**Small tracked rover for measuring road texture**

**Who needs it and why**
- A road-acoustics research group studies how surface texture makes tyre noise. Its staff now move static gauges along closed lanes by hand.
- It wants a small tracked rover with a display that one person steers while it records the surface.
- The group's own workshop builds and repairs it, so spares must be makeable singly and ordinary hand tools must do.

**What it must do**
- Record surface height without touching the road: 5 µm resolution over a 30 mm range, one point per 0.1 mm of travel or finer.
- Log position, slope up to 10° and surface temperature alongside.
- Measure at 1 km/h or faster, climb 10° and turn on the spot.
- Take commands by radio from 10 m. Stop if the radio is lost; one control on the machine cuts the drives.
- Work 3 hours on a charge at an average draw of 15 W.
- Show its state on the machine and hand over data on a USB type A stick.

**Limits**
- Fits a transport case of 320 × 320 × 190 mm inside; 4.5 kg at most.
- Passes over loose chippings 8 mm high.
- Works at 0 to 40 °C in full sun, on wet roads and through a passing shower.
- Visible to drivers behind it at dusk.

**Handling loads**
- 100 N from a hand on the roof.
- 50 N from a thumb on the rear.
- 100 N sideways knock at the end of a track.
- 200 N upward on one running wheel when set down hard.

**Volume and cost**
- 20 a year, for the group and its partner institutes.
- Aim: €7,000 each, including parts, assembly and the first year's tooling.

---

## What the road asks of each belt

I plan for 4 kg, or 39 N. The belts run 235 mm apart and touch the road over 183 mm.

- **Climb of 10°:** 39 × sin 10° = 6.8 N, so 3.4 N a belt. With 4 N allowed for drag, that is about 7 N.
- **Turn on the spot:** with friction 0.9 and an even load, 0.9 × 39 × 0.183 / 4 = 1.6 N m. Over 0.235 m that is 7 N a belt, 11 N with drag.
- **The same turn with only the end wheels carrying:** 3.2 N m, or 18 N a belt.

Turning sizes the drive. On a 45 mm wheel the belt runs at 23.25 mm radius, so these turns ask 0.25 and 0.41 N m. A 12 V gearmotor with a 37 mm, 70:1 gearbox gives 0.35 N m at 130 rpm, and 0.7 N m for short periods with its current limited to 1.6 A. At 130 rpm the belt does 0.32 m/s, or 1.14 km/h.

## A belt that runs smoothly and stays on

| Choice | Taken | Alternative | Why it loses |
|---|---|---|---|
| Belt | Bought 12 PJ 560 ribbed belt, smooth back outward | Toothed belt, 5 mm pitch | 63 teeth a second enter the wheel and shake a height reading of a few µm |
| | | Flat belt | Passes only 10.5 N at friction 0.15, and nothing guides it sideways in a turn |
| Driven wheel | Top corner | Low rear wheel | The shell ends ahead of that wheel, so the motor would hang outside in rain and dust |
| Drive wheel support | Motor shaft and outer bearing | Motor shaft alone | The gearbox takes all 66 N of belt load, 20 mm out from its plate |
| Shell | Printed nylon | Folded aluminium | Screens the satellite and radio aerials |
| | | Moulded plastic | A €30,000 mould adds €1,500 to each of 20 machines |

The ribs wedge in 40° grooves, which raises friction of 0.15 to 0.15 / sin 20° = 0.44. Over 67° of wrap the tension ratio is e^(0.44 × 1.17) = 1.67. With 60 N in each run the wheel passes 120 × 0.67 / 2.67 = 30 N, the motor's peak.

The drive wheel's bearing sits 2.5 mm from the belt's middle, on a stub in the outer plate. It takes about 20/22.5 of the belt load and leaves the gearbox roughly 7 N.

## Keeping the tracks square and tight

Each track has two 3 mm side plates, 38 mm apart. Between them run two 53 mm wheels, two 29 mm road rollers and the drive wheel. Three guide rollers and a skid steady the sloping runs.

Two dowels set each inner plate on the cross members. One stands in a round hole and one in a slot, so the bars' spacing cannot force the plate. Front and road axles stand by spigots in reamed holes.

The rear axle slides 7 mm. A block at each end carries an M2.5 jack screw that pushes off a pin in the plate. The belt pulls 80 N at 1% stretch, so 60 N is reached when 200 mm of belt measures 201.5 mm.

Acetal wheels hold their steel bearings by a 0.1 mm press. Warmed by 40 K, a 16 mm seat opens about 0.06 mm more than the bearing and keeps 0.04 mm. Creep and the seat's tolerance take some of that, so the grip after a hot soak is to be tested.

## Clear sight down to the road and up to the sky

A triangulation laser with a range of 80 to 130 mm stands 104 mm above the road. It reads from 26 mm below road level up to the 14 mm where the shell's skirt begins. At 10 kHz and 0.32 m/s it takes a point every 0.03 mm.

The laser hangs on a 6 mm bracket bolted to a cross member, not on the shell. Its beam runs down behind the left motor. The gearbox therefore hangs ahead of its shaft; hung straight down, the motor can would block the beam. Now the can clears the beam's axis by 2 mm.

The satellite antenna lies just under the plastic roof with no metal above it. Two roof slots let heat out. A tray beneath them catches rain and drains it through the bow. Crosses cut into the roof show the operator where the sensors stand.

## Twenty machines without moulds

| Pieces | Material | Process, and what it asks |
|---|---|---|
| Shell, rear panel, drip tray, hood, combs, battery holder | PA12 | Powder printing; 3 mm shell walls, metal inserts for screws |
| Guide rollers, skids | PA12 | Powder printing; roller bores reamed |
| Side plates | Aluminium 6061-T6 | Laser cut, fits reamed and slots milled, anodised |
| Floor, deck, antenna plate, laser bracket | Aluminium 6061-T6 | Laser cut, drilled and tapped |
| Tension blocks | Aluminium 6061-T6 | Laser cut, tapped, anodised |
| Cross members | Aluminium 6061-T6 | Sawn bar, milled and tapped |
| Wheels, road rollers | Acetal | Turned, grooved |
| Drive wheels | Aluminium 6061-T6 | Turned, drilled, tumbled |
| Axles, pins, spacers, sleeves | Stainless steel 303 | Turned from bar |
| Reflective strips; battery pads | PET; foam | Laser cut |
| Controller board | FR4 | Etched, four layers |

Belts, gearmotors, sealed bearings, sensors, computer, display, buttons and sockets are bought.

## Power, leads and getting inside

Four lithium iron phosphate cells give 13.2 V × 4 Ah = 52.8 Wh and feed the 12 V motors without a converter. Cells of 3.3 Ah in the same 26650 size would hold 43.6 Wh and last only 2.9 h at 15 W. A second such pack would add 0.40 kg and use up nearly all the mass limit.

No lead crosses a moving joint. Combs hold the leads off the deck's edges. The USB and charging sockets are feed-throughs with plugs behind, so the shell lifts off without wiring.

Assembly runs as follows:

1. Fit cross members, posts and low sensors to the floor.
2. Fit motors and axles to the inner plates, and the plates to the cross members.
3. Add wheels, slack belts, stubs and outer plates. Tighten the plates, tension the belts, then clamp the rear axles with the rover on a flat plate.
4. Add deck, boards, laser, antenna and battery.
5. Lower the shell, plug in its sockets through the rear opening, and close that with the rear panel.

Service starts with the panel's four screws and the shell's four.

The workshop gets three tools before the first build, so that it needs no press:

- **Wheels and road rollers:** an M8 × 60 bolt with a nut and two 16 mm washers draws both bearings home at once, with their spacer between them.
- **Drive wheels:** an M5 × 40 bolt with a nut and two 15 mm washers draws the bearing in.
- **Inserts:** a soldering iron with a tip for M3 inserts sets them.

Both bolts are threaded up to the head.

## Check against the brief

| Target | Verdict |
|---|---|
| Height: 5 µm over 30 mm | Range met, 40 mm usable; sensor resolves 2 µm, vibration to be tested |
| Point per 0.1 mm | Met: 0.03 mm |
| Position, slope, temperature | Met: all three sensors fitted, slope to 15° |
| 1 km/h | Met: 1.14 km/h at rated torque |
| Climb 10°, turn on the spot | Met: 7 N and at worst 18 N, of 30 N |
| Radio at 10 m, stop on loss | To be tested |
| Control that cuts the drives | Met: main button |
| 3 h at 15 W | Met at rated capacity: 52.8 / 15 = 3.5 h; the pack's run at 0 °C is to be tested |
| Display, USB stick | Display met, stick partly: those standing out over 39 mm need an extension, which isn't in the model yet; the group must say which sticks it uses |
| Case 320 × 320 × 190 mm | Met: 286 × 282 × 170 mm with the rear axles fully back |
| 4.5 kg | Met: 4.05 kg |
| 8 mm chippings | Met: 10 mm under the side plates, 14 mm under the body |
| Heat, wet road, shower | To be tested; the shell is not sealed |
| Visible at dusk | To be tested; two reflective strips of 12.5 cm² |
| Hand on roof, thumb on rear | To be tested |
| 100 N knock | Not shown: about 100 MPa in the inner plate if its full height shares, but some 350 MPa, above the alloy's yield of 276, if only the 20 mm against the cross member does; the spread must be calculated before release, then tested |
| 200 N set-down | Axles bend at about 30 MPa at most; bearings, acetal seats and side plates to be tested |
| Own repair, hand tools | Partly met: units unscrew with hand tools and no own piece needs a mould, new bearings go in with a draw bolt and new inserts with a soldering iron; getting old bearings out by hand is to be tried |
| €7,000 | Not costed; parts, assembly and tooling must be priced before release; served by the bought belt and motors, and by having no moulds |

I see three more weak spots. The laser stands 54 mm left of the centreline, so it traces a circle when the rover spins. A friction-driven belt creeps, so distance needs calibrating on a measured run. There is no separate emergency stop; whether the main button is enough stays open until the group has answered.

design.py (build123d, millimetres) builds the pieces and their assembly, and ends with product, the parts list, where each made piece names the folder of its shop programs. Its other words: bodies: what moves as one, the first standing still; joins: how the copies of a body hold; joints: a tree, each at 0 in the pose drawn; couples: gears, screws, belts and cables; rolls: how it runs on the floor; cables: drawn only; order: each copy with the way it comes from, and how far; show: about six seconds of the product at work; along: threaded on before the wire is fixed; yearly: how many are made in a year; spec: the ratings, loads, sizes and flows of such a product; drives: what moves each axis. Part 1 of 3:

FILE: design.py
"""Surface drone: a road-texture profiler on two smooth-backed belts. x to the right, y ahead, z up, the road at z = 0."""
from math import acos, atan2, cos, degrees, dist, radians, sin, tan

from build123d import *


LEFT, RIGHT = SIDES = (-1, 1)
UP = (Align.CENTER, Align.CENTER, Align.MIN)
DOWN = (Align.CENTER, Align.CENTER, Align.MAX)
PITCH = {2: 0.4, 2.5: 0.45, 3: 0.5, 4: 0.7, 5: 0.8}  # ISO metric coarse
CLEAR = {2: 2.4, 3: 3.4, 4: 4.5, 5: 5.5}  # ISO 273 medium
TAP_DEPTHS = {3: (6.5, 8.5), 4: (9.5, 12), 5: (10.5, 14)}  # blind holes: thread, drill
LEAD_IN = 0.3  # chamfer on seats and shaft ends
SHEET = 3  # side plates, floor, deck and antenna plate

# Shell
ROOF_Z, SHOULDER_Z, KNEE_Z, SKIRT_Z = 170, 127, 58.5, 14
WALL = 3
SIDE_X, ROOF_X, CENTRE_X = 93.5, 82, 45  # half widths: flanks, roof, rear centre facet
APRON_Y = -77
LEAN, SWEEP, UNDERCUT = 19, 18.5, 8  # rear face from upright, rear quarters in plan, bow below the shoulder
ROOF_CORNER_Y, ROOF_NOSE, SHOULDER_CORNER_Y = 78, (39, 128), 77
NOSE_Y = 142
VENTS = [((55.5, 31.5), (36, 44), (38, 37)), ((40, 61), (20, 73), (23, 66))]  # tip, front corner, rear corner
VENT_LIP, VENT_REBATE = 1, 2.5  # thickness and width of the lip round the vents
MARK_SIZE, MARK_DEPTH = 17, 0.5  # crosses over the sensors
NOTCH_GAP, NOTCH_CORNER, NOTCH_CORNER_R = 2, (46, 108), 0.5  # between the flanks and the inner plates; the notch's pointed top
SHELL_BOSSES = [(84, -53, -45), (59, 87, 41)]  # x, y and the heading of the web to the wall
BOSS_D, BOSS_H = 9, 10
INSERT_D, INSERT_L, INSERT_HOLE = 4, 6, 8  # heat-set M3
SOCKET_X, SOCKET_Z = 70.5, 35.5  # a stick or plug that stands out 39 or less clears the tracks
USB_BARREL, CHARGE_BARREL = 22, 16
PANEL_PLAY = 0.5  # holes for buttons and sockets, on the diameter
STRIP_T, STRIP_INNER, STRIP_OUTER, STRIP_MARGIN = 0.5, 27, 23, 0.3  # reflective film: thickness, heights, edge

# Drip tray under the vents; it falls toward the bow and drains through it
TRAY_AT, TRAY_FALL = (85, 160), 2.5  # y and z of its floor at the screws; degrees
TRAY_OUTLINE = [(38, 32), (58, 26), (63, 32), (44, 66), (22, 79), (7, 95), (7, 134)]
TRAY_WALL, TRAY_RIM, TRAY_SCREW_X, SPOUT_PLAY = 1.5, 3.5, 26, 0.5

# Rear panel
PANEL_TOP_Z, PANEL_SEAM, PANEL_SLIT = 156.6, 0.4, 1.2
CHEEK_DEPTH, CHEEK_TOP_Z, FOOT_Y, FOOT_X = 10, 100, -45, 34  # ribs and feet behind the panel
PANEL_SCREWS = [(s * 39, y) for s in SIDES for y in (-68, -50)]
DISPLAY_Z, DISPLAY_PROUD = 130, 0.6
LCD_BOARD, LCD_HOLES, LCD_BEZEL, LCD_VIEW = (80, 36, 1.6), (75, 31), (71.3, 24.3, 7.6), (64.5, 16)  # 1602 module
BUTTONS = {"Main button": (-19.7, 45.5, 19), "Start button": (19.7, 45.5, 19), "Pairing button": (0, 31, 16)}  # x, z, barrel
BUTTON_SIZES = {19: (22, 14.5, 16.9, 16, 30), 16: (18, 11, 12.8, 15, 26)}  # head, plunger, light ring, thread, depth
BUTTON_HEAD_H, BUTTON_TRAVEL, BUTTON_TAB, LIGHT_DEPTH = 2, 2.5, 7, 2.5
LATCHED = {19: 1.8, 16: 0}  # the two large buttons stay in while they are on

# Tracks; points are (y, z), lengths along an axle count from the inner plate's outer face
PLATE_X, TRACK_GAP = 94.5, 38
RIBS, RIB_PITCH, RIB_ANGLE, RIB_H = 12, 2.34, 40, 1.8  # ISO 9982 section PJ: lengthwise ribs inside the belt guide it and grip by wedging
GROOVE_DEPTH, GROOVE_ROOT = 2.1, 0.4  # ISO 9982 PJ grooves, in every wheel and road roller
BELT_W, BELT_T, BELT_MID = RIBS * RIB_PITCH, 1.5, 20
WHEEL_D, WHEEL_W, WHEEL_EDGE, DISH_D, DISH_DEPTH = 53, 30, 1, 42, 3
DRIVE_D, DRIVE_RECESS_D, DRIVE_RECESS, HUB_D, HUB_L = 45, 37, 10, 14, 1.5
ROAD_D, ROAD_DISH_D = 29, 24
GUIDE_D, GUIDE_BORE, GUIDE_ROOM, GUIDE_PLAY = 14, 5.1, 32, 0.8
GUIDE_LIFT = 0.5  # the guide rollers stand so far into the belt's straight runs
REAR_WHEEL, FRONT_WHEEL, DRIVE_WHEEL = (-109, BELT_T + WHEEL_D / 2), (74, BELT_T + WHEEL_D / 2), (33, 82)
ROAD_ROLLERS = [(y, BELT_T + ROAD_D / 2) for y in (-26, 33)]
UPPER_GUIDES_Y, FRONT_GUIDE_Y, SPACER_Y = (-81, -4), 64, -50
TENSION_SLOT, TENSION_SLOT_W = (-3, 4), 5.1  # travel of the rear axle; its screws fit the slots
BLOCK_T, BLOCK_EYE, BLOCK_BORE, BLOCK_SPAN, BLOCK_ARM = 4, 14, 8.2, (-4.5, 15.5), 8.5  # tension block at each end of a rear axle
JACK_PIN, JACK_PIN_L, JACK_SLOT = (11, -7), 6, (5, 3.2)  # the plate's pin, from the axle; where the block's slot for it begins, and its width
JACK_PIN_PRESS = 0.02  # the pin stands in a through hole and only its press holds it: R7 on m6
JACK_SCREW, JACK_SCREW_L = 2.5, 12  # turned from behind, between wheel and plate
WHEEL_BEARING, ROLLER_BEARING = (8, 16, 5, 10.6), (5, 16, 5, 8.5)  # 688-2RS and 625-2RS, clearance C3: bore, outside, width, inner ring
SEAT_PRESS, METAL_PRESS, SHAFT_PLAY = 0.1, 0.01, 0.02  # in acetal 0.04 of the press is left at 60 C; N7 in aluminium
AXLE_L = TRACK_GAP - 0.2  # ends inside its sleeve: the screw clamps the sleeves and inner rings
RELIEF_D, RELIEF_DEPTH = 14, 1  # under a bearing, so that the shoulder touches its outer ring only
SPACER_BORE, AXLE_LEAD_IN = 10.5, 0.5  # the wheel's bore holds the loose spacer within the axle's lead-in
SPIGOT_D, SPIGOT_L = 5.5, 2.5  # front axles, road axles and stubs stand in reamed holes of the plates
DOWEL_D, DOWEL_L, DOWEL_HOLE, DOWEL_SLOT = 3, 10, 9, 1  # ISO 2338 m6; two set each track on the cross members, the front one in a slot
AXLE_COLLAR_D, PIN_AF, PIN_RING_AF, SPACER_AF = 10, 6, 7, 8
REAR_AXLE_SCREW, FRONT_AXLE_SCREW = 5, 4
STUB_COLLAR_D, STUB_COLLAR, STUB_FLOAT = 7, 0.5, 0.3  # the drive wheel's bearing floats on the stub
SET_SCREW_GROOVE, SET_SCREW_SEAT_R, SET_SCREW_MOUTH = 2, 11, 8.5  # the groove that it lies in; where its thread begins; countersink
SKID_FROM, SKID_TO, SKID_H, SKID_GAP, SKID_EDGE, SKID_PLAY = -15, 35, 15, 0.5, 2, 0.5
PLATE_RADII = {"rear": 15, "road": 6, "front": 17, "guide": 7.5, "drive": 21.5}
PLATE_BROW = ((-55, 7), 63)  # arc of the upper edge: centre, radius

# Gearmotor, 37 mm type with encoder
GEARBOX_D, GEARBOX_L, CAN_D, CAN_L, ENCODER_L = 37, 24, 34.5, 30.8, 13
MOTOR_OFFSET, MOTOR_RING, MOTOR_BOSS_D, MOTOR_BOSS_H = 7, 31, 12, 6
SHAFT_D, SHAFT_FLAT, SHAFT_L, FLAT_L = 6, 5.5, 21, 12
MOTOR_CLOCK = -25  # the gearbox hangs ahead of its shaft, clear of the laser beam
MOTOR_SCREWS = (120, 0, -60, -120)  # the four of its six threads that are used
MOTOR_THREAD_L, MOTOR_WASHER = 3, (7, 3.2, 0.5)  # a screw that enters further meets the gears; DIN 137 washer

# Chassis
FLOOR_Z, FLOOR_GAP, FLOOR_CORNER = 17, 0.5, 4
FLOOR_TOP = FLOOR_Z + SHEET
BAR_W, BAR_H, BARS_Y = 10, 20, (-1, 51)
BAR_END_Z, BAR_FLOOR_X = (5, 15), (-76, 0, 76)
POST_L, POST_AF = 85, 7
POSTS = [(s * x, y) for s in SIDES for x, y in ((70, -12), (43, 79))]
DECK_Z = FLOOR_TOP + POST_L
DECK_TOP = DECK_Z + SHEET
DECK_OUTLINE = [(88, -28), (88, 61), (53, 78), (53, 102)]
DECK_WINDOW = [(-69, 2), (0, 2), (0, 27), (20, 27), (20, 42), (-20, 42), (-20, 32), (-69, 32)]  # passes the laser sensor and three leads
WINDOW_COMB, REAR_COMB, SOCKET_COMB = COMBS = (0, 36.5), (43, -33.5), (-62, -33.5)  # they grip the leads and keep them off the deck's edges
COMB_SIZE, COMB_TIP, COMB_HOLES = (30, 19.5, 3), 3.5, [(-7, 11), (7, 11)]
COMB_PITCH, COMB_NOTCHES, COMB_NECK, LEAD_D = 7, 4, 2.6, 3.5

# Sensors
LASER_AT, THERMOMETER_AT, SLOPE_AT = (-54, 20), (-54, 69), (0, 15)
LASER_SIZE, LASER_Z, LASER_EDGE, LASER_BASE = (60, 20, 45), 104, 8, 40  # the window stands at mid-range; beam to edge, beam to receiver
LASER_HOLES = [(-3, 40), (47, 28)]  # from the emitter: across, up
BRACKET_T, BRACKET_X, BRACKET_TOP, BRACKET_ARM = 6, (-66, -30, -2, 23), 150, 14
BRACKET_SCREWS_X, ANTENNA_SCREWS_X = (-58, -38), (-18.5, 18.5)
WINDOW_AT, WINDOW_SIZE = (-43, LASER_AT[1]), (46, 15)
HOOD_H, HOOD_WALL, HOOD_FOOT = 37, 1.6, 3
HOOD_SCREWS = [(-58, 36), (-28, 36)]
SLOPE_SIZE, SLOPE_HOLES, SLOPE_THREAD_L = (30, 20, 14), [(-10, -5), (10, 5)], 7
THERMOMETER_THREAD = 12
ANTENNA_PLATE, ANTENNA_SIZE, ANTENNA_EARS = (46, 52), (30, 30, 11), 20
EAR_T = 2

# Supply and boards
BATTERY_AT, BATTERY_SIZE = (0, 88), (72, 54, 54)  # four 26650 cells, two by two, with their protection board
BATTERY_LEAD, HOLDER_MOUTH = (20, 21), 8  # where the lead leaves the pack's top, from its middle; the slot that passes it
HOLDER_WALL, HOLDER_PLAY, HOLDER_BOSS, HOLDER_WINDOW = 2, 0.4, (41.5, 2), (50, 32)
TONGUE_L, TONGUE_W, TONGUE_SLIT, BARB, BARB_RAMP = 30, 16, 1, 0.8, 4  # the two catches that keep the pack in its cage
HOLDER_SCREWS = [(BATTERY_AT[0] + s * HOLDER_BOSS[0], BATTERY_AT[1] + HOLDER_BOSS[1]) for s in SIDES]
PAD_SIZE, PAD_SQUEEZE = (70, 32, 3), 1
BATTERY_Z = FLOOR_TOP + HOLDER_WALL + PAD_SIZE[2] - PAD_SQUEEZE
SPACER_H = 5
BOARD_AT, BOARD_SIZE, BOARD_HOLES, BOARD_CORNER, BOARD_HOLE_D = (0, 72), (100, 60, 1.6), (92, 52), 3, 3.2
BOARD_Z = DECK_TOP + SPACER_H
COMPUTER_AT, COMPUTER_SIZE = (45, 2), (85, 56, 1.6)
COMPUTER_HOLES = [(x, y) for x in (-19, 39) for y in (-24.5, 24.5)]  # Raspberry Pi pattern, 58 x 49
COMPUTER_USB, COMPUTER_HEADER = (-44.5, -19, 5.6), (31, -24.5, 16)
RADIO_AT, RADIO_SIZE, RADIO_EARS = (72, 47), (18, 24, 10), 13
PLUG_SIZES = {"PH": (2, 3.9, 4.5, 6, 8), "XH": (2.5, 4.9, 5.75, 7, 9.8), "VH": (3.96, 3.9, 8.5, 10.9, 16.5)}  # JST: pitch, ends, depth, header, mated
PLUG_AMPS = {"PH": 2, "XH": 3, "VH": 10}
POWER_PIN_ROW, POWER_PIN_HOLE = 0.55, 1.7  # JST VH: pins from the header's middle, their holes
# Plugs of one series and size have their supply on the same pins: any other lead fits its own socket only
PLUGS = {  # series, ways, place on the board and turn
    "battery": ("VH", 2, -9, 24, 0), "main button": ("VH", 3, 16, 24, 0), "buttons": ("PH", 6, 31, 25, 0),
    "charge": ("XH", 2, -20.5, 25, 0), "thermometer": ("XH", 3, -34, 25, 0),
    "left motor": ("XH", 6, -31, -25, 0), "right motor": ("XH", 6, 31, -25, 0),
    "antenna": ("XH", 4, -9, -25, 0), "inclinometer": ("PH", 4, 9, -25, 0),
    "laser": ("PH", 6, -45, -10, 90), "display": ("XH", 4, -45, 12, 90),
    "computer": ("XH", 5, 45, -13, 90), "radio": ("XH", 4, 45, 12, 90)}


# ---------------------------------------------------------------- geometry shared by the pieces
def polar(centre, radius, angle):
    return centre[0] + radius * cos(radians(angle)), centre[1] + radius * sin(radians(angle))


def run_normal(a, b):
    """Heading of the outward normal of the straight run from circle a to circle b, going anticlockwise."""
    (p, r), (q, s) = a, b
    return degrees(atan2(q[1] - p[1], q[0] - p[0]) - acos((r - s) / dist(p, q)))


def under_run(a, b, y, depth):
    """The point at y that lies depth inside the run from a to b."""
    angle = run_normal(a, b)
    start = polar(a[0], a[1] - depth, angle)
    return y, start[1] - (y - start[0]) / tan(radians(angle))


def wrapped(circles, more=0):
    """The face inside a string pulled round the circles, which are listed anticlockwise."""
    normals = [run_normal(a, b) for a, b in zip(circles, circles[1:] + circles[:1])]
    with BuildSketch() as face:
        with BuildLine():
            for k, (centre, radius) in enumerate(circles):
                after, after_radius = circles[(k + 1) % len(circles)]
                if (turn := (normals[k] - normals[k - 1]) % 360) > 0.01:
                    CenterArc(centre, radius + more, normals[k - 1], turn)
                Line(polar(centre, radius + more, normals[k]), polar(after, after_radius + more, normals[k]))
        make_face()
    return face.sketch


def tapped_hole(size):
    """A blind thread with its countersink and drill point, running down from z = 0."""
    (thread, deep), core = TAP_DEPTHS[size], (size - PITCH[size]) / 2
    with BuildPart() as hole:
        with BuildSketch(Plane.XZ):
            Polygon((0, 0), (0, -deep - core * tan(radians(31))), (core, -deep), (core, -thread), (size / 2, -thread), (size / 2, -0.2), (size / 2 + 0.2, 0), align=None)
        revolve(axis=Axis.Z)
    return hole.part


def both_ends(length):
    return Plane.XY.offset(length).location, Plane.XY.rotated((180, 0, 0)).location


def end_edges(part, radius):
    """The round edges of that radius on the two end faces."""
    rims = part.edges().filter_by(GeomType.CIRCLE).group_by(Axis.Z)
    return [e for e in rims[0] + rims[-1] if abs(e.radius - radius) < 1e-3]


def rear_point(x, z):
    """The point of the shell's rear faces at that x and z."""
    return Vector(x, APRON_Y + max(z - KNEE_Z, 0) * tan(radians(LEAN)) + max(abs(x) - CENTRE_X, 0) * tan(radians(SWEEP)), z)


def facet(a, b, c):
    """The plane through three corners, looking out of the shell."""
    a, b, c = Vector(a), Vector(b), Vector(c)
    normal = (b - a).cross(c - a)
    return Plane(a, x_dir=b - a, z_dir=normal if normal.dot(a - Vector(0, 0, SHOULDER_Z)) > 0 else -normal)


def rear_facets():
    spans = [(-SIDE_X, -CENTRE_X), (-CENTRE_X, CENTRE_X), (CENTRE_X, SIDE_X)]
    return [facet(rear_point(a, KNEE_Z), rear_point(b, KNEE_Z), rear_point(a, z)) for z in (SKIRT_Z, ROOF_Z) for a, b in spans]


def shell_facets():
    bow = Vector(0, -tan(radians(UNDERCUT)), -1)
    nose, across = Vector(0, NOSE_Y, SHOULDER_Z), Vector(1, 0, 0)
    planes = [*rear_facets(), facet(nose, nose + across, (0, ROOF_NOSE[1], ROOF_Z)), facet(nose, nose + across, nose + bow), Plane.XY.offset(ROOF_Z)]
    for s in SIDES:
        corner, roof, tip = Vector(s * SIDE_X, SHOULDER_CORNER_Y, SHOULDER_Z), Vector(s * ROOF_X, ROOF_CORNER_Y, ROOF_Z), Vector(s * ROOF_NOSE[0], ROOF_NOSE[1], ROOF_Z)
        shoulder = rear_point(s * SIDE_X, SHOULDER_Z)
        planes += [facet(corner, shoulder, roof), facet(corner, shoulder, corner + bow), facet(corner, roof, tip), facet(corner, corner + tip - roof, corner + bow)]
    return planes


def hull(inset, bottom=SKIRT_Z):
    """The shell's solid body, inset from its outside."""
    with BuildPart() as body:
        with Locations((0, 0, bottom)):
            Box(2 * ROOF_Z, 2 * ROOF_Z, ROOF_Z, align=UP)
        for plane in shell_facets():
            split(bisect_by=plane.offset(-inset), keep=Keep.BOTTOM)
    return body.part


BELT_WHEELS = [(REAR_WHEEL, WHEEL_D / 2), (FRONT_WHEEL, WHEEL_D / 2), (DRIVE_WHEEL, DRIVE_D / 2)]
FRONT_RUN, UPPER_RUN = BELT_WHEELS[1:], (BELT_WHEELS[2], BELT_WHEELS[0])
GUIDE_R = GUIDE_D / 2 + RIB_H  # the ribs' tips ride on the plain guide rollers
GUIDE_ROLLERS = [under_run(*run, y, GUIDE_R - GUIDE_LIFT) for run, y in zip((UPPER_RUN, UPPER_RUN, FRONT_RUN), (*UPPER_GUIDES_Y, FRONT_GUIDE_Y))]
BELT_PATH = [*BELT_WHEELS[:2], (GUIDE_ROLLERS[2], GUIDE_R), BELT_WHEELS[2], (GUIDE_ROLLERS[1], GUIDE_R), (GUIDE_ROLLERS[0], GUIDE_R)]
SPACER_AT, UPPER_SLOPE = under_run(*UPPER_RUN, SPACER_Y, SKID_H / 2 + SKID_GAP + RIB_H), run_normal(*UPPER_RUN) % 360 - 90
PLATE_CIRCLES = [(REAR_WHEEL, PLATE_RADII["rear"]), *((p, PLATE_RADII["road"]) for p in ROAD_ROLLERS), (FRONT_WHEEL, PLATE_RADII["front"]),
                 (GUIDE_ROLLERS[2], PLATE_RADII["guide"]), (DRIVE_WHEEL, PLATE_RADII["drive"]), PLATE_BROW]
GEARBOX_AT = polar(DRIVE_WHEEL, MOTOR_OFFSET, MOTOR_CLOCK)
MOTOR_HOLES = [polar(GEARBOX_AT, MOTOR_RING / 2, MOTOR_CLOCK + a) for a in MOTOR_SCREWS]
BAR_END_HOLES = [(y, FLOOR_TOP + z) for y in BARS_Y for z in BAR_END_Z]
FRAME_DOWELS = [(y, FLOOR_TOP + BAR_H / 2) for y in BARS_Y]
JACK_PIN_AT = REAR_WHEEL[0] + JACK_PIN[0], REAR_WHEEL[1] + JACK_PIN[1]
FIXED_AXLES = [FRONT_WHEEL, *ROAD_ROLLERS]
WHEEL_FROM, GUIDE_FROM = BELT_MID - WHEEL_W / 2, BELT_MID - GUIDE_ROOM / 2
GROOVES = [WHEEL_W / 2 + (k - (RIBS - 1) / 2) * RIB_PITCH for k in range(RIBS)]  # from a wheel's face
AXLE_COLLAR_L = WHEEL_FROM + DISH_DEPTH
SLEEVE_FROM, PIN_RING_FROM = WHEEL_FROM + WHEEL_W - DISH_DEPTH, GUIDE_FROM + GUIDE_ROOM
DRIVE_SEAT = WHEEL_FROM + WHEEL_W - DRIVE_RECESS
STUB_SHOULDER, STUB_JOURNAL = DRIVE_SEAT + STUB_FLOAT, ROLLER_BEARING[2] + STUB_FLOAT
DISPLAY_PLANE = Plane(rear_point(0, DISPLAY_Z), x_dir=(1, 0, 0), z_dir=rear_facets()[4].z_dir)
DISPLAY_DEPTH = LCD_BEZEL[2] - DISPLAY_PROUD
SOCKET_PLANES = {s: Plane(rear_point(s * SOCKET_X, SOCKET_Z), x_dir=rear_facets()[1 + s].x_dir, z_dir=rear_facets()[1 + s].z_dir) for s in SIDES}
TRAY = Location((0, *TRAY_AT), (-TRAY_FALL, 0, 0))
TRAY_SCREWS = [Pos(s * TRAY_SCREW_X, 0) for s in SIDES]
BUTTON_PLANES = {name: Plane((x, APRON_Y, z), x_dir=(1, 0, 0), z_dir=(0, -1, 0)) for name, (x, z, _) in BUTTONS.items()}
SHELL_SCREWS = [(s * x, y) for s in SIDES for x, y, _ in SHELL_BOSSES]
BRACKET_Y = BARS_Y[0] + BAR_W / 2
LASER_SCREWS = [(LASER_AT[0] + x, LASER_Z + z) for x, z in LASER_HOLES]
BRACKET_SCREWS = [(x, FLOOR_TOP + BAR_H / 2) for x in BRACKET_SCREWS_X]
SLOPE_SCREWS = [(SLOPE_AT[0] + x, SLOPE_AT[1] + y) for x, y in SLOPE_HOLES]
BOARD_SCREWS = [(BOARD_AT[0] + i * BOARD_HOLES[0] / 2, BOARD_AT[1] + j * BOARD_HOLES[1] / 2) for i in SIDES for j in SIDES]
COMPUTER_SCREWS = [(COMPUTER_AT[0] + x, COMPUTER_AT[1] + y) for x, y in COMPUTER_HOLES]
RADIO_SCREWS = [(RADIO_AT[0] + s * RADIO_EARS, RADIO_AT[1]) for s in SIDES]
ANTENNA_SCREWS = [(SLOPE_AT[0], SLOPE_AT[1] + s * ANTENNA_EARS) for s in SIDES]
ANTENNA_PLATE_SCREWS = [(x, BRACKET_Y + BRACKET_T / 2) for x in ANTENNA_SCREWS_X]
COMB_SCREWS = [(x + u, y + v) for x, y in COMBS for u, v in COMB_HOLES]
BAR_SCREWS = [(x, y) for y in BARS_Y for x in BAR_FLOOR_X]

# Drilled holes of the flat pieces: screw size, tapped or not, places
OUTER_PLATE_HOLES = [(3, False, GUIDE_ROLLERS), (4, False, [SPACER_AT])]
INNER_PLATE_HOLES = [*OUTER_PLATE_HOLES, (3, False, MOTOR_HOLES), (4, False, BAR_END_HOLES)]
FLOOR_HOLES = [(4, False, BAR_SCREWS + POSTS), (3, False, SHELL_SCREWS + PANEL_SCREWS + HOLDER_SCREWS + SLOPE_SCREWS), (3, True, HOOD_SCREWS)]
DECK_HOLES = [(4, False, POSTS), (3, True, BOARD_SCREWS + RADIO_SCREWS + COMB_SCREWS), (2.5, True, COMPUTER_SCREWS)]
ANTENNA_PLATE_HOLES = [(3, False, ANTENNA_PLATE_SCREWS), (3, True, ANTENNA_SCREWS)]
BRACKET_HOLES = [(4, True, BRACKET_SCREWS), (3, True, LASER_SCREWS)]

# Reamed holes of the side plates (diameter, places) and their milled slots (middle, travel, width); the motor's boss and the stub share one axis
OUTER_PLATE_FITS = [(DOWEL_D - JACK_PIN_PRESS, [JACK_PIN_AT]), (SPIGOT_D, [*FIXED_AXLES, DRIVE_WHEEL])]
INNER_PLATE_FITS = [(DOWEL_D - JACK_PIN_PRESS, [JACK_PIN_AT]), (DOWEL_D + SHAFT_PLAY, FRAME_DOWELS[:1]), (SPIGOT_D, FIXED_AXLES), (MOTOR_BOSS_D + SHAFT_PLAY, [DRIVE_WHEEL])]
OUTER_PLATE_SLOTS = [((REAR_WHEEL[0] + sum(TENSION_SLOT) / 2, REAR_WHEEL[1]), TENSION_SLOT[1] - TENSION_SLOT[0], TENSION_SLOT_W)]
INNER_PLATE_SLOTS = [*OUTER_PLATE_SLOTS, (FRAME_DOWELS[1], DOWEL_SLOT, DOWEL_D + SHAFT_PLAY)]


def hole_pattern(holes):
    with BuildSketch() as pattern:
        for size, tapped, places in holes:
            with Locations(*places):
                Circle((size if tapped else CLEAR[size]) / 2)
    return pattern.sketch


def mirrored(points):
    return [*points, *((-x, y) for x, y in reversed(points))]


# ---------------------------------------------------------------- shell and rear panel
def flank_notch():
    """The room that the inner plates, their screws and the gearboxes take in the flanks; open below."""
    below = (FRONT_WHEEL[0], 0), PLATE_RADII["front"]
    outline = wrapped([PLATE_CIRCLES[0], ((REAR_WHEEL[0], 0), PLATE_RADII["rear"]), below, PLATE_CIRCLES[3], (NOTCH_CORNER, NOTCH_CORNER_R - NOTCH_GAP), PLATE_BROW], NOTCH_GAP)
    with BuildPart() as notch:
        for s in SIDES:
            extrude(Plane.YZ.offset(s * SIDE_X) * outline, amount=WALL + 1, both=True)
        for plane in rear_facets():
            split(bisect_by=plane.offset(-WALL), keep=Keep.BOTTOM)
    return notch.part


def make_shell():
    skin, room, clip, notch = hull(0), hull(WALL, 0), hull(WALL / 2), flank_notch()
    with BuildPart() as shell:
        with BuildSketch(Plane.XY.offset(FLOOR_TOP)):
            for s in SIDES:
                for x, y, heading in SHELL_BOSSES:
                    SlotCenterPoint((s * polar((x, y), BOSS_D / 2, heading)[0], polar((x, y), BOSS_D / 2, heading)[1]), (s * x, y), BOSS_D)
        extrude(amount=BOSS_H)
        with Locations(*[TRAY * p for p in TRAY_SCREWS]):  # bosses for the drip tray
            Cylinder(BOSS_D / 2, BOSS_H, align=UP)
        add(clip, mode=Mode.INTERSECT)
        add(skin - room - notch)
        with Locations(*[Pos(x, y, FLOOR_TOP) for x, y in SHELL_SCREWS], *[TRAY * p for p in TRAY_SCREWS]):
            Cylinder(INSERT_D / 2, INSERT_HOLE, align=UP, mode=Mode.SUBTRACT)
        with Locations(TRAY * Pos(0, TRAY_OUTLINE[-1][1] - TRAY_AT[0], -TRAY_WALL - SPOUT_PLAY)):  # the tray's spout passes the bow
            Box(2 * (TRAY_OUTLINE[-1][0] + SPOUT_PLAY), 6 * WALL, TRAY_WALL + TRAY_RIM + 2 * SPOUT_PLAY, align=UP, mode=Mode.SUBTRACT)
        with Locations((0, APRON_Y, 0)):  # opening for the rear panel
            Box(2 * CENTRE_X, -2 * APRON_Y, PANEL_TOP_Z + PANEL_SLIT, align=UP, mode=Mode.SUBTRACT)
        for s, barrel in ((LEFT, CHARGE_BARREL), (RIGHT, USB_BARREL)):
            with Locations(SOCKET_PLANES[s]):
                Cylinder((barrel + PANEL_PLAY) / 2, 3 * WALL, mode=Mode.SUBTRACT)
        for tip, front, rear in VENTS:
            for below, wider in ((0, 0), (VENT_LIP, VENT_REBATE)):
                with BuildSketch(Plane.XY.offset(ROOF_Z - below)):
                    Polygon(*mirrored([rear, tip, front]), align=None)
                    if wider:
                        offset(amount=wider)
                extrude(amount=-WALL, mode=Mode.SUBTRACT)
        with BuildSketch(Plane.XY.offset(ROOF_Z)):
            with Locations(LASER_AT, THERMOMETER_AT, SLOPE_AT):
                Rectangle(MARK_SIZE, MARK_SIZE)
                with GridLocations(MARK_SIZE + 1, MARK_SIZE + 1, 2, 2):
                    RectangleRounded(MARK_SIZE, MARK_SIZE, MARK_SIZE / 3, mode=Mode.SUBTRACT)
        extrude(amount=-MARK_DEPTH, mode=Mode.SUBTRACT)
    return shell.part


def make_drip_tray():
    """Catches what falls through the vents; their air passes over its rim. Its floor is z = 0."""
    corners = mirrored([(x, y - TRAY_AT[0]) for x, y in TRAY_OUTLINE])
    spout_x, spout_y = corners[len(TRAY_OUTLINE) - 1]
    with BuildPart() as tray:
        with BuildSketch():
            Polygon(*corners, align=None)
            SlotCenterToCenter(2 * TRAY_SCREW_X, BOSS_D)
            with Locations(*TRAY_SCREWS):
                Circle(CLEAR[3] / 2, mode=Mode.SUBTRACT)
        extrude(amount=-TRAY_WALL)
        with BuildSketch():
            plan = Polygon(*corners, align=None)
            offset(plan, -TRAY_WALL, mode=Mode.SUBTRACT)
            with Locations((0, spout_y)):
                Rectangle(2 * (spout_x - TRAY_WALL), 4 * TRAY_WALL, mode=Mode.SUBTRACT)
        extrude(amount=TRAY_RIM)
    return tray.part


def make_rear_panel():
    half = CENTRE_X - PANEL_SEAM
    knee, top = rear_point(0, KNEE_Z), rear_point(0, PANEL_TOP_Z)
    wall_y, cheek_y, inner_knee = WALL / cos(radians(LEAN)), CHEEK_DEPTH / cos(radians(LEAN)), KNEE_Z - WALL * tan(radians(LEAN / 2))
    face = [(top.Y, top.Z), (knee.Y, knee.Z)]
    with BuildPart() as panel:
        with BuildSketch(Plane.YZ):
            Polygon(*face, (APRON_Y, SKIRT_Z), (APRON_Y + WALL, SKIRT_Z), (APRON_Y + WALL, inner_knee), (top.Y + wall_y, top.Z), align=None)
        extrude(amount=half, both=True)
        for s in SIDES:  # a cheek and a foot on each side
            with BuildSketch(Plane.YZ.offset(s * half)):
                Polygon(*face, (APRON_Y, FLOOR_TOP), (FOOT_Y, FLOOR_TOP), (FOOT_Y, FLOOR_TOP + BOSS_H), (rear_point(0, CHEEK_TOP_Z).Y + cheek_y, CHEEK_TOP_Z), (top.Y + cheek_y, top.Z), align=None)
            extrude(amount=-s * WALL)
            with Locations((s * (half + FOOT_X) / 2, (APRON_Y + FOOT_Y) / 2, FLOOR_TOP)):
                Box(half - FOOT_X, FOOT_Y - APRON_Y, BOSS_H, align=UP)
        with Locations(*[(x, y, FLOOR_TOP) for x, y in PANEL_SCREWS]):
            Cylinder(INSERT_D / 2, INSERT_HOLE, align=UP, mode=Mode.SUBTRACT)
        with Locations(DISPLAY_PLANE):
            with GridLocations(*LCD_HOLES, 2, 2):
                Cylinder(2.7, DISPLAY_DEPTH, align=DOWN)
                Cylinder(CLEAR[2] / 2, DISPLAY_DEPTH, align=DOWN, mode=Mode.SUBTRACT)
            Box(LCD_BEZEL[0] + 0.6, LCD_BEZEL[1] + 0.6, DISPLAY_DEPTH, align=DOWN, mode=Mode.SUBTRACT)
        for name, (_, _, barrel) in BUTTONS.items():
            with Locations(BUTTON_PLANES[name]):
                Cylinder((barrel + PANEL_PLAY) / 2, WALL, align=DOWN, mode=Mode.SUBTRACT)
    return panel.part


def make_right_strip():
    plane = rear_facets()[5]
    rise = (rear_point(CENTRE_X, ROOF_Z) - rear_point(CENTRE_X, KNEE_Z)).normalized()
    inner, outer = rear_point(CENTRE_X + STRIP_MARGIN, KNEE_Z), rear_point(SIDE_X - STRIP_MARGIN, KNEE_Z)
    corners = [plane.to_local_coords(p) for p in (inner, outer, outer + rise * STRIP_OUTER, inner + rise * STRIP_INNER)]
    with BuildPart() as strip:
        with BuildSketch():
            Polygon(*[(p.X, p.Y) for p in corners], align=None)
        extrude(amount=STRIP_T)
    return strip.part


def make_left_strip():
    right = make_right_strip()
    with BuildPart() as strip:
        mirror(right, about=Plane.YZ)
    return strip.part


# ---------------------------------------------------------------- tracks
def side_plate(holes, fits, slots):
    outline, pattern = wrapped(PLATE_CIRCLES), hole_pattern(holes)
    with BuildPart() as plate:
        with BuildSketch():
            add(outline)
            add(pattern, mode=Mode.SUBTRACT)
            for diameter, places in fits:
                with Locations(*places):
                    Circle(diameter / 2, mode=Mode.SUBTRACT)
            for middle, travel, width in slots:
                with Locations(middle):
                    SlotCenterToCenter(travel, width, mode=Mode.SUBTRACT)
        extrude(amount=SHEET)
    return plate.part


def make_inner_plate():
    return side_plate(INNER_PLATE_HOLES, INNER_PLATE_FITS, INNER_PLATE_SLOTS)


def make_outer_plate():
    return side_plate(OUTER_PLATE_HOLES, OUTER_PLATE_FITS, OUTER_PLATE_SLOTS)


def vee(depth):
    """The section of a groove, or of the rib in it, from the tread at x = 0 down to that depth."""
    mouth, root = (GROOVE_ROOT / 2 + (GROOVE_DEPTH - d) * tan(radians(RIB_ANGLE / 2)) for d in (0, depth))
    return (0, -mouth), (0, mouth), (-depth, root), (-depth, -root)


def tread(diameter):
    """A wheel's solid blank, with round edges and a groove for each rib."""
    with BuildPart() as blank:
        with BuildSketch(Plane.XZ) as profile:
            Rectangle(diameter / 2, WHEEL_W, align=(Align.MIN, Align.MIN))
            fillet(profile.vertices().group_by(Axis.X)[-1], WHEEL_EDGE)
            with Locations(*[(diameter / 2, z) for z in GROOVES]):
                Polygon(*vee(GROOVE_DEPTH), align=None, mode=Mode.SUBTRACT)
        revolve(axis=Axis.Z)
    return blank.part


def idler(diameter, dish):
    """Both bearings are pressed home: the shoulders lie as far apart as the spacer is long."""
    blank, seat, shoulder = tread(diameter), (WHEEL_BEARING[1] - SEAT_PRESS) / 2, DISH_DEPTH + WHEEL_BEARING[2]
    with BuildPart() as wheel:
        add(blank)
        with Locations(*both_ends(WHEEL_W)):
            Cone(dish / 2 - DISH_DEPTH, dish / 2, DISH_DEPTH, align=DOWN, mode=Mode.SUBTRACT)
            Cylinder(seat, shoulder, align=DOWN, mode=Mode.SUBTRACT)
            Cylinder(RELIEF_D / 2, shoulder + RELIEF_DEPTH, align=DOWN, mode=Mode.SUBTRACT)
            with Locations((0, 0, -DISH_DEPTH)):
                Cone(seat, seat + LEAD_IN, LEAD_IN, align=DOWN, mode=Mode.SUBTRACT)
        Hole(SPACER_BORE / 2)
    return wheel.part


def make_wheel():
    return idler(WHEEL_D, DISH_D)


def make_road_roller():
    return idler(ROAD_D, ROAD_DISH_D)


def make_guide_roller():
    with BuildPart() as roller:
        Cylinder(GUIDE_D / 2, GUIDE_ROOM - GUIDE_PLAY, align=UP)
        chamfer(roller.edges().filter_by(GeomType.CIRCLE), 2 * LEAD_IN)
        Hole(GUIDE_BORE / 2)
        chamfer(end_edges(roller, GUIDE_BORE / 2), LEAD_IN)
    return roller.part


def make_drive_wheel():
    blank, seat, floor = tread(DRIVE_D), (ROLLER_BEARING[1] - METAL_PRESS) / 2, WHEEL_W - DRIVE_RECESS
    with BuildPart() as wheel:
        add(blank)
        Cylinder(HUB_D / 2, HUB_L, align=DOWN)
        with Locations((0, 0, WHEEL_W)):
            Cylinder(DRIVE_RECESS_D / 2, DRIVE_RECESS, align=DOWN, mode=Mode.SUBTRACT)
        with Locations((0, 0, floor)):
            Cylinder(seat, ROLLER_BEARING[2], align=DOWN, mode=Mode.SUBTRACT)
            Cone(seat, seat + LEAD_IN, LEAD_IN, align=DOWN, mode=Mode.SUBTRACT)
            Cylinder(RELIEF_D / 2, ROLLER_BEARING[2] + RELIEF_DEPTH, align=DOWN, mode=Mode.SUBTRACT)
        Hole((SHAFT_D + SHAFT_PLAY) / 2)
        chamfer(end_edges(wheel, (SHAFT_D + SHAFT_PLAY) / 2), LEAD_IN)
        with Locations(Plane.YZ.shift_origin((0, 0, GROOVES[SET_SCREW_GROOVE]))):  # set screw on the shaft's flat
            Cylinder(4 / 2, SET_SCREW_SEAT_R, align=UP, mode=Mode.SUBTRACT)
            with Locations((0, 0, DRIVE_D / 2)):
                CounterSinkHole(CLEAR[4] / 2, SET_SCREW_MOUTH / 2, DRIVE_D / 2 - SET_SCREW_SEAT_R, 90)
    return wheel.part


def make_rear_axle():
    """Its ends lie in the two tension blocks."""
    hole, shaft, start = tapped_hole(REAR_AXLE_SCREW), (WHEEL_BEARING[0] - SHAFT_PLAY) / 2, TRACK_GAP - AXLE_L
    with BuildPart() as axle:
        with Locations((0, 0, start)):
            Cylinder(shaft, AXLE_L - start, align=UP)
        chamfer(end_edges(axle, shaft), AXLE_LEAD_IN)
        with Locations((0, 0, BLOCK_T)):
            Cylinder(AXLE_COLLAR_D / 2, AXLE_COLLAR_L - BLOCK_T, align=UP)
        with Locations(*[Pos(0, 0, start) * end for end in both_ends(AXLE_L - start)]):
            add(hole, mode=Mode.SUBTRACT)
    return axle.part


def make_front_axle():
    """The road rollers run on the same axle."""
    hole, shaft, spigot, length = tapped_hole(FRONT_AXLE_SCREW), (WHEEL_BEARING[0] - SHAFT_PLAY) / 2, (SPIGOT_D - SHAFT_PLAY) / 2, TRACK_GAP + 2 * SPIGOT_L
    with BuildPart() as axle:
        Cylinder(shaft, AXLE_L, align=UP)
        chamfer(axle.edges().sort_by(Axis.Z)[-1], AXLE_LEAD_IN)
        Cylinder(AXLE_COLLAR_D / 2, AXLE_COLLAR_L, align=UP)
        with Locations((0, 0, -SPIGOT_L)):
            Cylinder(spigot, length, align=UP)
        chamfer(end_edges(axle, spigot), LEAD_IN)
        with Locations(*[Pos(0, 0, -SPIGOT_L) * end for end in both_ends(length)]):
            add(hole, mode=Mode.SUBTRACT)
    return axle.part


def make_tension_block():
    """Sits on the rear axle's end; its jack screw pushes off the plate's pin, which runs in the slot. x points ahead."""
    (back, front), drop = BLOCK_SPAN, JACK_PIN[1]
    with BuildPart() as block:
        with BuildSketch():
            with Locations(((back + front) / 2, drop)):
                RectangleRounded(front - back, BLOCK_ARM, 1)
            Circle(BLOCK_EYE / 2)
            Circle(BLOCK_BORE / 2, mode=Mode.SUBTRACT)
            with Locations((JACK_SLOT[0], drop)):
                RectangleRounded(front, JACK_SLOT[1], 0.5, align=(Align.MIN, Align.CENTER), mode=Mode.SUBTRACT)
        extrude(amount=BLOCK_T)
        with Locations(Plane((back, drop, BLOCK_T / 2), z_dir=(1, 0, 0))):
            Cylinder(JACK_SCREW / 2, JACK_PIN[0] - back, align=UP, mode=Mode.SUBTRACT)
    return block.part


def ring(outside, bore, length):
    with BuildPart() as part:
        Cylinder(outside / 2, length, align=UP)
        Hole(bore / 2)
    return part.part


def make_axle_sleeve():
    return ring(AXLE_COLLAR_D, WHEEL_BEARING[0] + 0.1, TRACK_GAP - SLEEVE_FROM)


def make_rear_sleeve():
    """Between the rear wheel's outer bearing and its tension block."""
    return ring(AXLE_COLLAR_D, WHEEL_BEARING[0] + 0.1, TRACK_GAP - BLOCK_T - SLEEVE_FROM)


def make_pin_ring():
    with BuildPart() as collar:
        with BuildSketch():
            RegularPolygon(PIN_RING_AF / 2, 6, major_radius=False)
            Circle(GUIDE_BORE / 2, mode=Mode.SUBTRACT)
        extrude(amount=TRACK_GAP - PIN_RING_FROM)
    return collar.part


def make_wheel_spacer():
    """Between the inner rings of a wheel's two bearings."""
    return ring(AXLE_COLLAR_D, WHEEL_BEARING[0] + 0.1, WHEEL_W - 2 * (DISH_DEPTH + WHEEL_BEARING[2]))


def make_roller_pin():
    hole, shaft = tapped_hole(3), (ROLLER_BEARING[0] - SHAFT_PLAY) / 2
    with BuildPart() as pin:
        with BuildSketch():
            RegularPolygon(PIN_AF / 2, 6, major_radius=False)
        extrude(amount=GUIDE_FROM)
        Cylinder(shaft, TRACK_GAP, align=UP)
        chamfer(pin.edges().sort_by(Axis.Z)[-1], LEAD_IN)
        with Locations(*both_ends(TRACK_GAP)):
            add(hole, mode=Mode.SUBTRACT)
    return pin.part


def make_stub_axle():
    """Stands in the outer plate, whose face is z = 0, and carries the drive wheel's bearing under the belt."""
    hole, shaft, shoulder = tapped_hole(4), (ROLLER_BEARING[0] - SHAFT_PLAY) / 2, TRACK_GAP - STUB_SHOULDER
    with BuildPart() as stub:
        with BuildSketch():
            RegularPolygon(SPACER_AF / 2, 6, major_radius=False)
        extrude(amount=shoulder - STUB_COLLAR)
        Cylinder(STUB_COLLAR_D / 2, shoulder, align=UP)
        Cylinder(shaft, shoulder + STUB_JOURNAL, align=UP)
        Cylinder((SPIGOT_D - SHAFT_PLAY) / 2, SPIGOT_L, align=DOWN)
        chamfer(end_edges(stub, shaft) + end_edges(stub, (SPIGOT_D - SHAFT_PLAY) / 2), LEAD_IN)
        with Locations(Pos(0, 0, -SPIGOT_L) * both_ends(0)[1]):
            add(hole, mode=Mode.SUBTRACT)
    return stub.part


def make_track_spacer():
    hole = tapped_hole(4)
    with BuildPart() as spacer:
        with BuildSketch():
            RegularPolygon(SPACER_AF / 2, 6, major_radius=False)
        extrude(amount=TRACK_GAP)
        with Locations(*both_ends(TRACK_GAP)):
            add(hole, mode=Mode.SUBTRACT)
        with Locations(Plane.XZ.shift_origin((0, 0, BELT_MID))):  # thread for the skid's screw
            Cylinder(3 / 2, 2 * SPACER_AF, mode=Mode.SUBTRACT)
    return spacer.part


def make_belt_skid():
    """Lies under the upper run, between two guide rollers; x runs along the belt."""
    with BuildPart() as skid:
        with BuildSketch():
            with Locations(((SKID_FROM + SKID_TO) / 2, 0)):
                SlotOverall(SKID_TO - SKID_FROM, SKID_H)
        extrude(amount=BELT_W / 2, both=True)
        fillet(skid.faces().filter_by(Axis.Z).edges(), SKID_EDGE)
        with BuildSketch():
            with Locations((0, SKID_PLAY / 2)):
                RegularPolygon((SPACER_AF + SKID_PLAY) / 2, 6, major_radius=False)
        extrude(amount=BELT_W, both=True, mode=Mode.SUBTRACT)
        with Locations(Plane.XZ):
            Cylinder(CLEAR[3] / 2, SKID_H, align=UP, mode=Mode.SUBTRACT)
    return skid.part


def make_belt():
    path = wrapped(BELT_PATH).wire()
    with BuildPart() as belt:
        with BuildSketch(Plane((REAR_WHEEL[0], BELT_T, 0), x_dir=(0, -1, 0), z_dir=(-1, 0, 0))):
            Rectangle(BELT_T, BELT_W, align=(Align.MIN, Align.CENTER))
            with GridLocations(0, RIB_PITCH, 1, RIBS):
                Polygon(*vee(RIB_H), align=None)
        sweep(path=path)
    return belt.part


# ---------------------------------------------------------------- chassis
def make_floor():
    room, pattern = hull(WALL + FLOOR_GAP), hole_pattern(FLOOR_HOLES)
    plan = Pos(0, 0, -FLOOR_Z) * section(room, Plane.XY.offset(FLOOR_Z))
    with BuildPart() as floor:
        with BuildSketch() as outline:
            add(plan)
            fillet(outline.vertices(), FLOOR_CORNER)
            add(pattern, mode=Mode.SUBTRACT)
            with Locations(WINDOW_AT):
                RectangleRounded(*WINDOW_SIZE, 3, mode=Mode.SUBTRACT)
            with Locations(THERMOMETER_AT):
                Circle((THERMOMETER_THREAD + PANEL_PLAY) / 2, mode=Mode.SUBTRACT)
        extrude(amount=SHEET)
    return floor.part


def make_cross_member():
    hole = tapped_hole(4)
    with BuildPart() as bar:
        Box(2 * PLATE_X, BAR_W, BAR_H, align=UP)
        with Locations(*[Plane((s * PLATE_X, 0, z), z_dir=(s, 0, 0)) for s in SIDES for z in BAR_END_Z], *[Plane((x, 0, 0), z_dir=(0, 0, -1)) for x in BAR_FLOOR_X]):
            add(hole, mode=Mode.SUBTRACT)
        with Locations(*[Plane((s * PLATE_X, 0, BAR_H / 2), z_dir=(s, 0, 0)) for s in SIDES]):
            Cylinder(DOWEL_D / 2, DOWEL_HOLE, align=DOWN, mode=Mode.SUBTRACT)
        with Locations(*[Plane((x, 0, BAR_H / 2), z_dir=(0, 1, 0)) for x in BRACKET_SCREWS_X]):
            Cylinder(CLEAR[4] / 2, BAR_W, mode=Mode.SUBTRACT)
    return bar.part


def make_deck():
    pattern = hole_pattern(DECK_HOLES)
    with BuildPart() as deck:
        with BuildSketch() as outline:
            Polygon(*mirrored(DECK_OUTLINE), align=None)
            fillet(outline.vertices(), FLOOR_CORNER)
            add(pattern, mode=Mode.SUBTRACT)
        extrude(amount=SHEET)
        with BuildSketch() as window:
            Polygon(*DECK_WINDOW, align=None)
            fillet(window.vertices(), 2)
        extrude(amount=SHEET, mode=Mode.SUBTRACT)
    return deck.part


def make_cable_comb():
    """The leads are pushed into its notches, which lie along x and open toward -y."""
    with BuildPart() as comb:
        with BuildSketch() as outline:
            with Locations((0, COMB_SIZE[1] / 2 - COMB_TIP)):
                Rectangle(*COMB_SIZE[:2])
            with GridLocations(COMB_PITCH, 0, COMB_NOTCHES, 1):
                Circle(LEAD_D / 2, mode=Mode.SUBTRACT)
                Rectangle(COMB_NECK, COMB_TIP, align=(Align.CENTER, Align.MAX), mode=Mode.SUBTRACT)
            fillet(outline.vertices().group_by(Axis.Y)[0] + outline.vertices().group_by(Axis.Y)[-1], 1.2)
            with Locations(*COMB_HOLES):
                Circle(CLEAR[3] / 2, mode=Mode.SUBTRACT)
        extrude(amount=COMB_SIZE[2])
    return comb.part


def make_laser_bracket():
    """Stands on the floor against the rear cross member; its y is the robot's z."""
    hole, pattern = tapped_hole(3), hole_pattern(BRACKET_HOLES)
    left, stem, head, arm = BRACKET_X
    with BuildPart() as bracket:
        with BuildSketch() as outline:
            Polygon((left, FLOOR_TOP), (stem, FLOOR_TOP), (stem, LASER_Z - (head - stem) / 2), (head, LASER_Z + (head - stem) / 2), (head, BRACKET_TOP - BRACKET_ARM),
                    (arm, BRACKET_TOP - BRACKET_ARM), (arm, BRACKET_TOP), (left, BRACKET_TOP), align=None)
            fillet(outline.vertices(), 2)
            add(pattern, mode=Mode.SUBTRACT)
        extrude(amount=BRACKET_T)
        with Locations(*[Plane((x, BRACKET_TOP, BRACKET_T / 2), z_dir=(0, 1, 0)) for x in ANTENNA_SCREWS_X]):
            add(hole, mode=Mode.SUBTRACT)
    return bracket.part


def make_antenna_plate():
    pattern = hole_pattern(ANTENNA_PLATE_HOLES)
    with BuildPart() as plate:
        with BuildSketch():
            with Locations(SLOPE_AT):
                RectangleRounded(*ANTENNA_PLATE, FLOOR_CORNER)
            add(pattern, mode=Mode.SUBTRACT)
        extrude(amount=SHEET)
    return plate.part


def make_light_hood():
    with BuildPart() as hood:
        with BuildSketch():
            for x, y in HOOD_SCREWS:
                SlotCenterPoint((x, y - 4), (x, y), BOSS_D)
            with Locations(*HOOD_SCREWS):
                Circle(CLEAR[3] / 2, mode=Mode.SUBTRACT)
        extrude(amount=HOOD_FOOT)
        with Locations(WINDOW_AT):
            Box(WINDOW_SIZE[0] + 2 * HOOD_WALL, WINDOW_SIZE[1] + 2 * HOOD_WALL, HOOD_H, align=UP)
            Box(*WINDOW_SIZE, HOOD_H, align=UP, mode=Mode.SUBTRACT)
    return hood.part


HOLDER_ROOM = BATTERY_SIZE[0] + 2 * HOLDER_PLAY, BATTERY_SIZE[1] + 2 * HOLDER_PLAY, BATTERY_SIZE[2] + 2 * (PAD_SIZE[2] - PAD_SQUEEZE)

def make_battery_holder():
    """A cage that carries the pack between two foam pads; the pack slides in from ahead, past two catches. Freed from under the floor, it draws out forward."""
    wide, deep, high = (size + 2 * HOLDER_WALL for size in HOLDER_ROOM)
    inside, front, barb = HOLDER_ROOM[0] / 2, HOLDER_ROOM[1] / 2, (BATTERY_SIZE[0] / 2 - BARB, BATTERY_SIZE[1] / 2)
    with BuildPart() as holder:
        with BuildSketch():
            with Locations((0, HOLDER_BOSS[1])):
                SlotCenterToCenter(2 * HOLDER_BOSS[0], BOSS_D)
        extrude(amount=BOSS_H)
        with BuildSketch():
            RectangleRounded(wide, deep, HOLDER_WALL)
        extrude(amount=high)
        with Locations((0, HOLDER_WALL, HOLDER_WALL)):
            Box(HOLDER_ROOM[0], deep, HOLDER_ROOM[2], align=UP, mode=Mode.SUBTRACT)
        with BuildSketch(Plane.XZ):
            with Locations((0, high / 2)):
                RectangleRounded(*HOLDER_WINDOW, 6)
        extrude(amount=deep, mode=Mode.SUBTRACT)
        with BuildSketch(Plane.XY.offset(high)):
            SlotCenterPoint((BATTERY_LEAD[0], front), BATTERY_LEAD, HOLDER_MOUTH)
        extrude(amount=-HOLDER_WALL, mode=Mode.SUBTRACT)
        with BuildSketch(Plane.YZ):  # slits that free the tongues
            with Locations((front, high / 2)):
                with GridLocations(0, TONGUE_W + TONGUE_SLIT, 1, 2):
                    SlotOverall(2 * TONGUE_L, TONGUE_SLIT)
        extrude(amount=wide, both=True, mode=Mode.SUBTRACT)
        with BuildSketch(Plane.XY.offset(high / 2)):  # barbs
            Polygon(barb, (wide / 2, barb[1]), (wide / 2, front + BARB_RAMP), (inside + HOLDER_PLAY, front + BARB_RAMP), (barb[0], barb[1] + 1), align=None)
            mirror(about=Plane.YZ)
        extrude(amount=TONGUE_W / 2, both=True)
        with Locations(*[(s * HOLDER_BOSS[0], HOLDER_BOSS[1]) for s in SIDES]):
            Cylinder(INSERT_D / 2, INSERT_HOLE, align=UP, mode=Mode.SUBTRACT)
    return holder.part


def make_battery_pad():
    with BuildPart() as pad:
        with BuildSketch():
            RectangleRounded(*PAD_SIZE[:2], 3)
        extrude(amount=PAD_SIZE[2])
    return pad.part


def make_controller_board():
    with BuildPart() as board:
        with BuildSketch():
            RectangleRounded(*BOARD_SIZE[:2], BOARD_CORNER)
            with GridLocations(*BOARD_HOLES, 2, 2):
                Circle(BOARD_HOLE_D / 2, mode=Mode.SUBTRACT)
            for series, ways, x, y, _ in PLUGS.values():
                if series == "VH":
                    with Locations((x, y - POWER_PIN_ROW)):
                        with GridLocations(PLUG_SIZES[series][0], 0, ways, 1):
                            Circle(POWER_PIN_HOLE / 2, mode=Mode.SUBTRACT)
        extrude(amount=BOARD_SIZE[2])
    return board.part


# ---------------------------------------------------------------- bought units
def make_gearmotor():
    """The gearbox's middle lies along +x from the shaft."""
    end = -GEARBOX_L - CAN_L
    with BuildPart() as motor:
        with Locations((MOTOR_OFFSET, 0, 0)):
            Cylinder(GEARBOX_D / 2, GEARBOX_L, align=DOWN)
            Cylinder(CAN_D / 2, -end, align=DOWN)
            with PolarLocations(MOTOR_RING / 2, 6):
                Cylinder(3 / 2, MOTOR_THREAD_L, align=DOWN, mode=Mode.SUBTRACT)
        fillet(motor.edges().filter_by(GeomType.CIRCLE).group_by(Axis.Z)[0], 2)
        Cylinder(MOTOR_BOSS_D / 2, MOTOR_BOSS_H, align=UP)
        Cylinder(SHAFT_D / 2 + 0.03, 2 * MOTOR_BOSS_H, mode=Mode.SUBTRACT)
        with Locations((MOTOR_OFFSET, 0, end)):
            Cylinder(5, 2.5, align=DOWN)  # rear bearing
            with Locations((0, 0, -2.5)):
                Cylinder(CAN_D / 2 - 1, 1.6, align=DOWN)  # encoder board
                Cylinder(7, ENCODER_L - 2.5, align=DOWN)  # magnet
                with Locations((11, 0, 0)):
                    Box(6, 15, 7, align=DOWN)  # six-way plug
    return motor.part


def make_motor_shaft():
    with BuildPart() as shaft:
        with Locations((0, 0, SHAFT_L)):
            Cylinder(SHAFT_D / 2, SHAFT_L + MOTOR_BOSS_H - 0.1, align=DOWN)
        chamfer(shaft.edges().group_by(Axis.Z)[-1], 0.5)
        with Locations((SHAFT_FLAT, 0, SHAFT_L)):
            Box(SHAFT_D, SHAFT_D, FLAT_L, align=DOWN, mode=Mode.SUBTRACT)
    return shaft.part


def make_inner_ring(bearing):
    return ring(bearing[3], bearing[0], bearing[2])


def make_outer_ring(bearing):
    with BuildPart() as outer:
        Cylinder(bearing[1] / 2, bearing[2], align=UP)
        chamfer(outer.edges().filter_by(GeomType.CIRCLE), 0.3)
        Hole(bearing[3] / 2 + 0.1)
        with Locations(*both_ends(bearing[2])):  # the seals lie below the faces
            Cylinder(RELIEF_D / 2 - 0.3, 0.2, align=DOWN, mode=Mode.SUBTRACT)
    return outer.part


def make_display_board():
    with BuildPart() as board:
        Box(*LCD_BOARD, align=DOWN)
        with GridLocations(*LCD_HOLES, 2, 2):
            Hole(2.5 / 2)
        with Locations((-13, 7.8, -LCD_BOARD[2])):  # I2C board on its header
            with Locations((0, 7.7, 0)):
                Box(40.6, 2.5, 2.5, align=DOWN)
            with Locations((0, 0, -2.5)):
                Box(41.5, 19, 1.6, align=DOWN)
                with Locations((7, -1, 0)):
                    Box(6.5, 6.5, 6.4, align=DOWN)  # contrast trimmer
                with Locations((-18.5, -1, -1.6)):
                    Box(2.5, 10, 14, align=DOWN)  # four-way plug
    return board.part


def make_display_bezel():
    wide, high, deep = LCD_BEZEL
    with BuildPart() as bezel:
        Box(wide, high, deep, align=UP)
        Box(wide - 1, high - 1, deep - 0.5, align=UP, mode=Mode.SUBTRACT)
        with Locations((0, 0, deep)):
            Box(*LCD_VIEW, 2, mode=Mode.SUBTRACT)
            with GridLocations(0, (high + LCD_VIEW[1]) / 2, 1, 2):  # stiffening beads
                Box(LCD_VIEW[0], 1, 0.5, mode=Mode.SUBTRACT)
    return bezel.part


def make_display_screen():
    wide, high, deep = LCD_BEZEL
    with BuildPart() as screen:
        Box(wide - 1, high - 1, deep - 0.5, align=UP)
        with Locations((0, 0, deep - 0.5)):
            with GridLocations(3.55, 5.95, 16, 2):  # fields of dots
                Box(2.95, 5.55, 0.3)
    return screen.part


def make_button_body(barrel):
    head, plunger, light, thread, depth = BUTTON_SIZES[barrel]
    with BuildPart() as body:
        Cylinder(head / 2, BUTTON_HEAD_H, align=UP)
        chamfer(body.edges().sort_by(Axis.Z)[-1], 1.4)
        Cylinder(barrel / 2, thread, align=DOWN)
        Cylinder(barrel / 2 - 1, depth, align=DOWN)
        with Locations((0, 0, -depth)):
            Box(0.5, 2.8, BUTTON_TAB, align=DOWN)
            with PolarLocations(barrel / 4, 4, rotate=False):
                Box(0.5, 2.8, BUTTON_TAB, align=DOWN)
        with Locations((0, 0, BUTTON_HEAD_H)):
            Cylinder(light / 2, LIGHT_DEPTH, align=DOWN, mode=Mode.SUBTRACT)
            Cylinder(plunger / 2 + 0.1, 2.5 + BUTTON_TRAVEL, align=DOWN, mode=Mode.SUBTRACT)
    return body.part


def make_button_light(barrel):
    _, plunger, light, _, _ = BUTTON_SIZES[barrel]
    with BuildPart() as lens:
        with Locations((0, 0, BUTTON_HEAD_H)):
            Cylinder(light / 2, LIGHT_DEPTH, align=DOWN)
        Hole(plunger / 2 + 0.1)
    return lens.part


def make_button_plunger(barrel):
    with BuildPart() as plunger:
        with Locations((0, 0, BUTTON_HEAD_H - 2.5)):
            Cylinder(BUTTON_SIZES[barrel][1] / 2, 2.8, align=UP)
        fillet(plunger.edges().sort_by(Axis.Z)[-1], 0.25)
    return plunger.part


def make_panel_nut(thread, flats):
    """Drawn behind a wall, whose front is z = 0."""
    with BuildPart() as nut:
        with BuildSketch(Plane.XY.offset(-WALL)):
            RegularPolygon(flats / 2, 6, major_radius=False)
            Circle(thread / 2, mode=Mode.SUBTRACT)
        extrude(amount=-3)
    return nut.part


USB_MOUTH, USB_DEPTH = (12.5, 5.1), 28  # USB type A receptacle
USB_SHELL, USB_ENTERS = (12, 4.5, 12), 9  # USB type A plug
ANGLED_GRIP = (16, 12, 20)  # wide, deep, up to the lead


def make_usb_socket():
    with BuildPart() as socket:
        Cylinder(29 / 2, 2.5, align=UP)
        chamfer(socket.edges().sort_by(Axis.Z)[-1], 1.8, 3.4)
        Cylinder(USB_BARREL / 2, 16, align=DOWN)
        Cylinder(USB_BARREL / 2 - 2, USB_DEPTH, align=DOWN)
        with Locations((0, 0, 2.5)):
            Cylinder(10.5, 0.6, align=DOWN, mode=Mode.SUBTRACT)
            Box(*USB_MOUTH, 10, align=DOWN, mode=Mode.SUBTRACT)
        with Locations((0, 0, -USB_DEPTH)):  # a second receptacle behind
            Box(USB_SHELL[0] + 0.1, USB_SHELL[1] + 0.1, USB_ENTERS, align=UP, mode=Mode.SUBTRACT)
    return socket.part


def make_usb_tongue():
    with BuildPart() as tongue:
        with Locations((0, 0, -7.5)):
            Box(*USB_MOUTH, 1, align=UP)
            with Locations((0, 1, 0)):
                Box(11.1, 1.8, 8.8, align=UP)
    return tongue.part


def make_usb_plug():
    with BuildPart() as plug:
        Box(16, 8, 19, align=DOWN)
        fillet(plug.edges().filter_by(Axis.Z), 2)
        Box(*USB_SHELL, align=UP)
        with Locations((0, 0, -19)):
            Cone(2.4, 3.2, 9, align=DOWN)
    return plug.part


def make_usb_socket_plug():
    """Angled: its lead leaves along +y."""
    wide, deep, high = ANGLED_GRIP
    with BuildPart() as plug:
        with Locations((0, 2, 0)):
            Box(wide, 12, deep, align=DOWN)
        fillet(plug.edges().filter_by(Axis.Z), 2)
        Box(*USB_SHELL, align=UP)
        with Locations(Plane((0, high, -deep / 2), z_dir=(0, 1, 0))):
            Cone(3.2, 2.4, high - 8, align=DOWN)
    return plug.part


CHARGE_NOSE_D, CHARGE_NOSE_L, CHARGE_DEPTH, TETHER_TURN = 15, 11, 18, -20
CHARGE_PLUG, CHARGE_PLUG_ENTERS = (7.3, 4.2, 14), 6  # keyed, two ways, in the socket's back
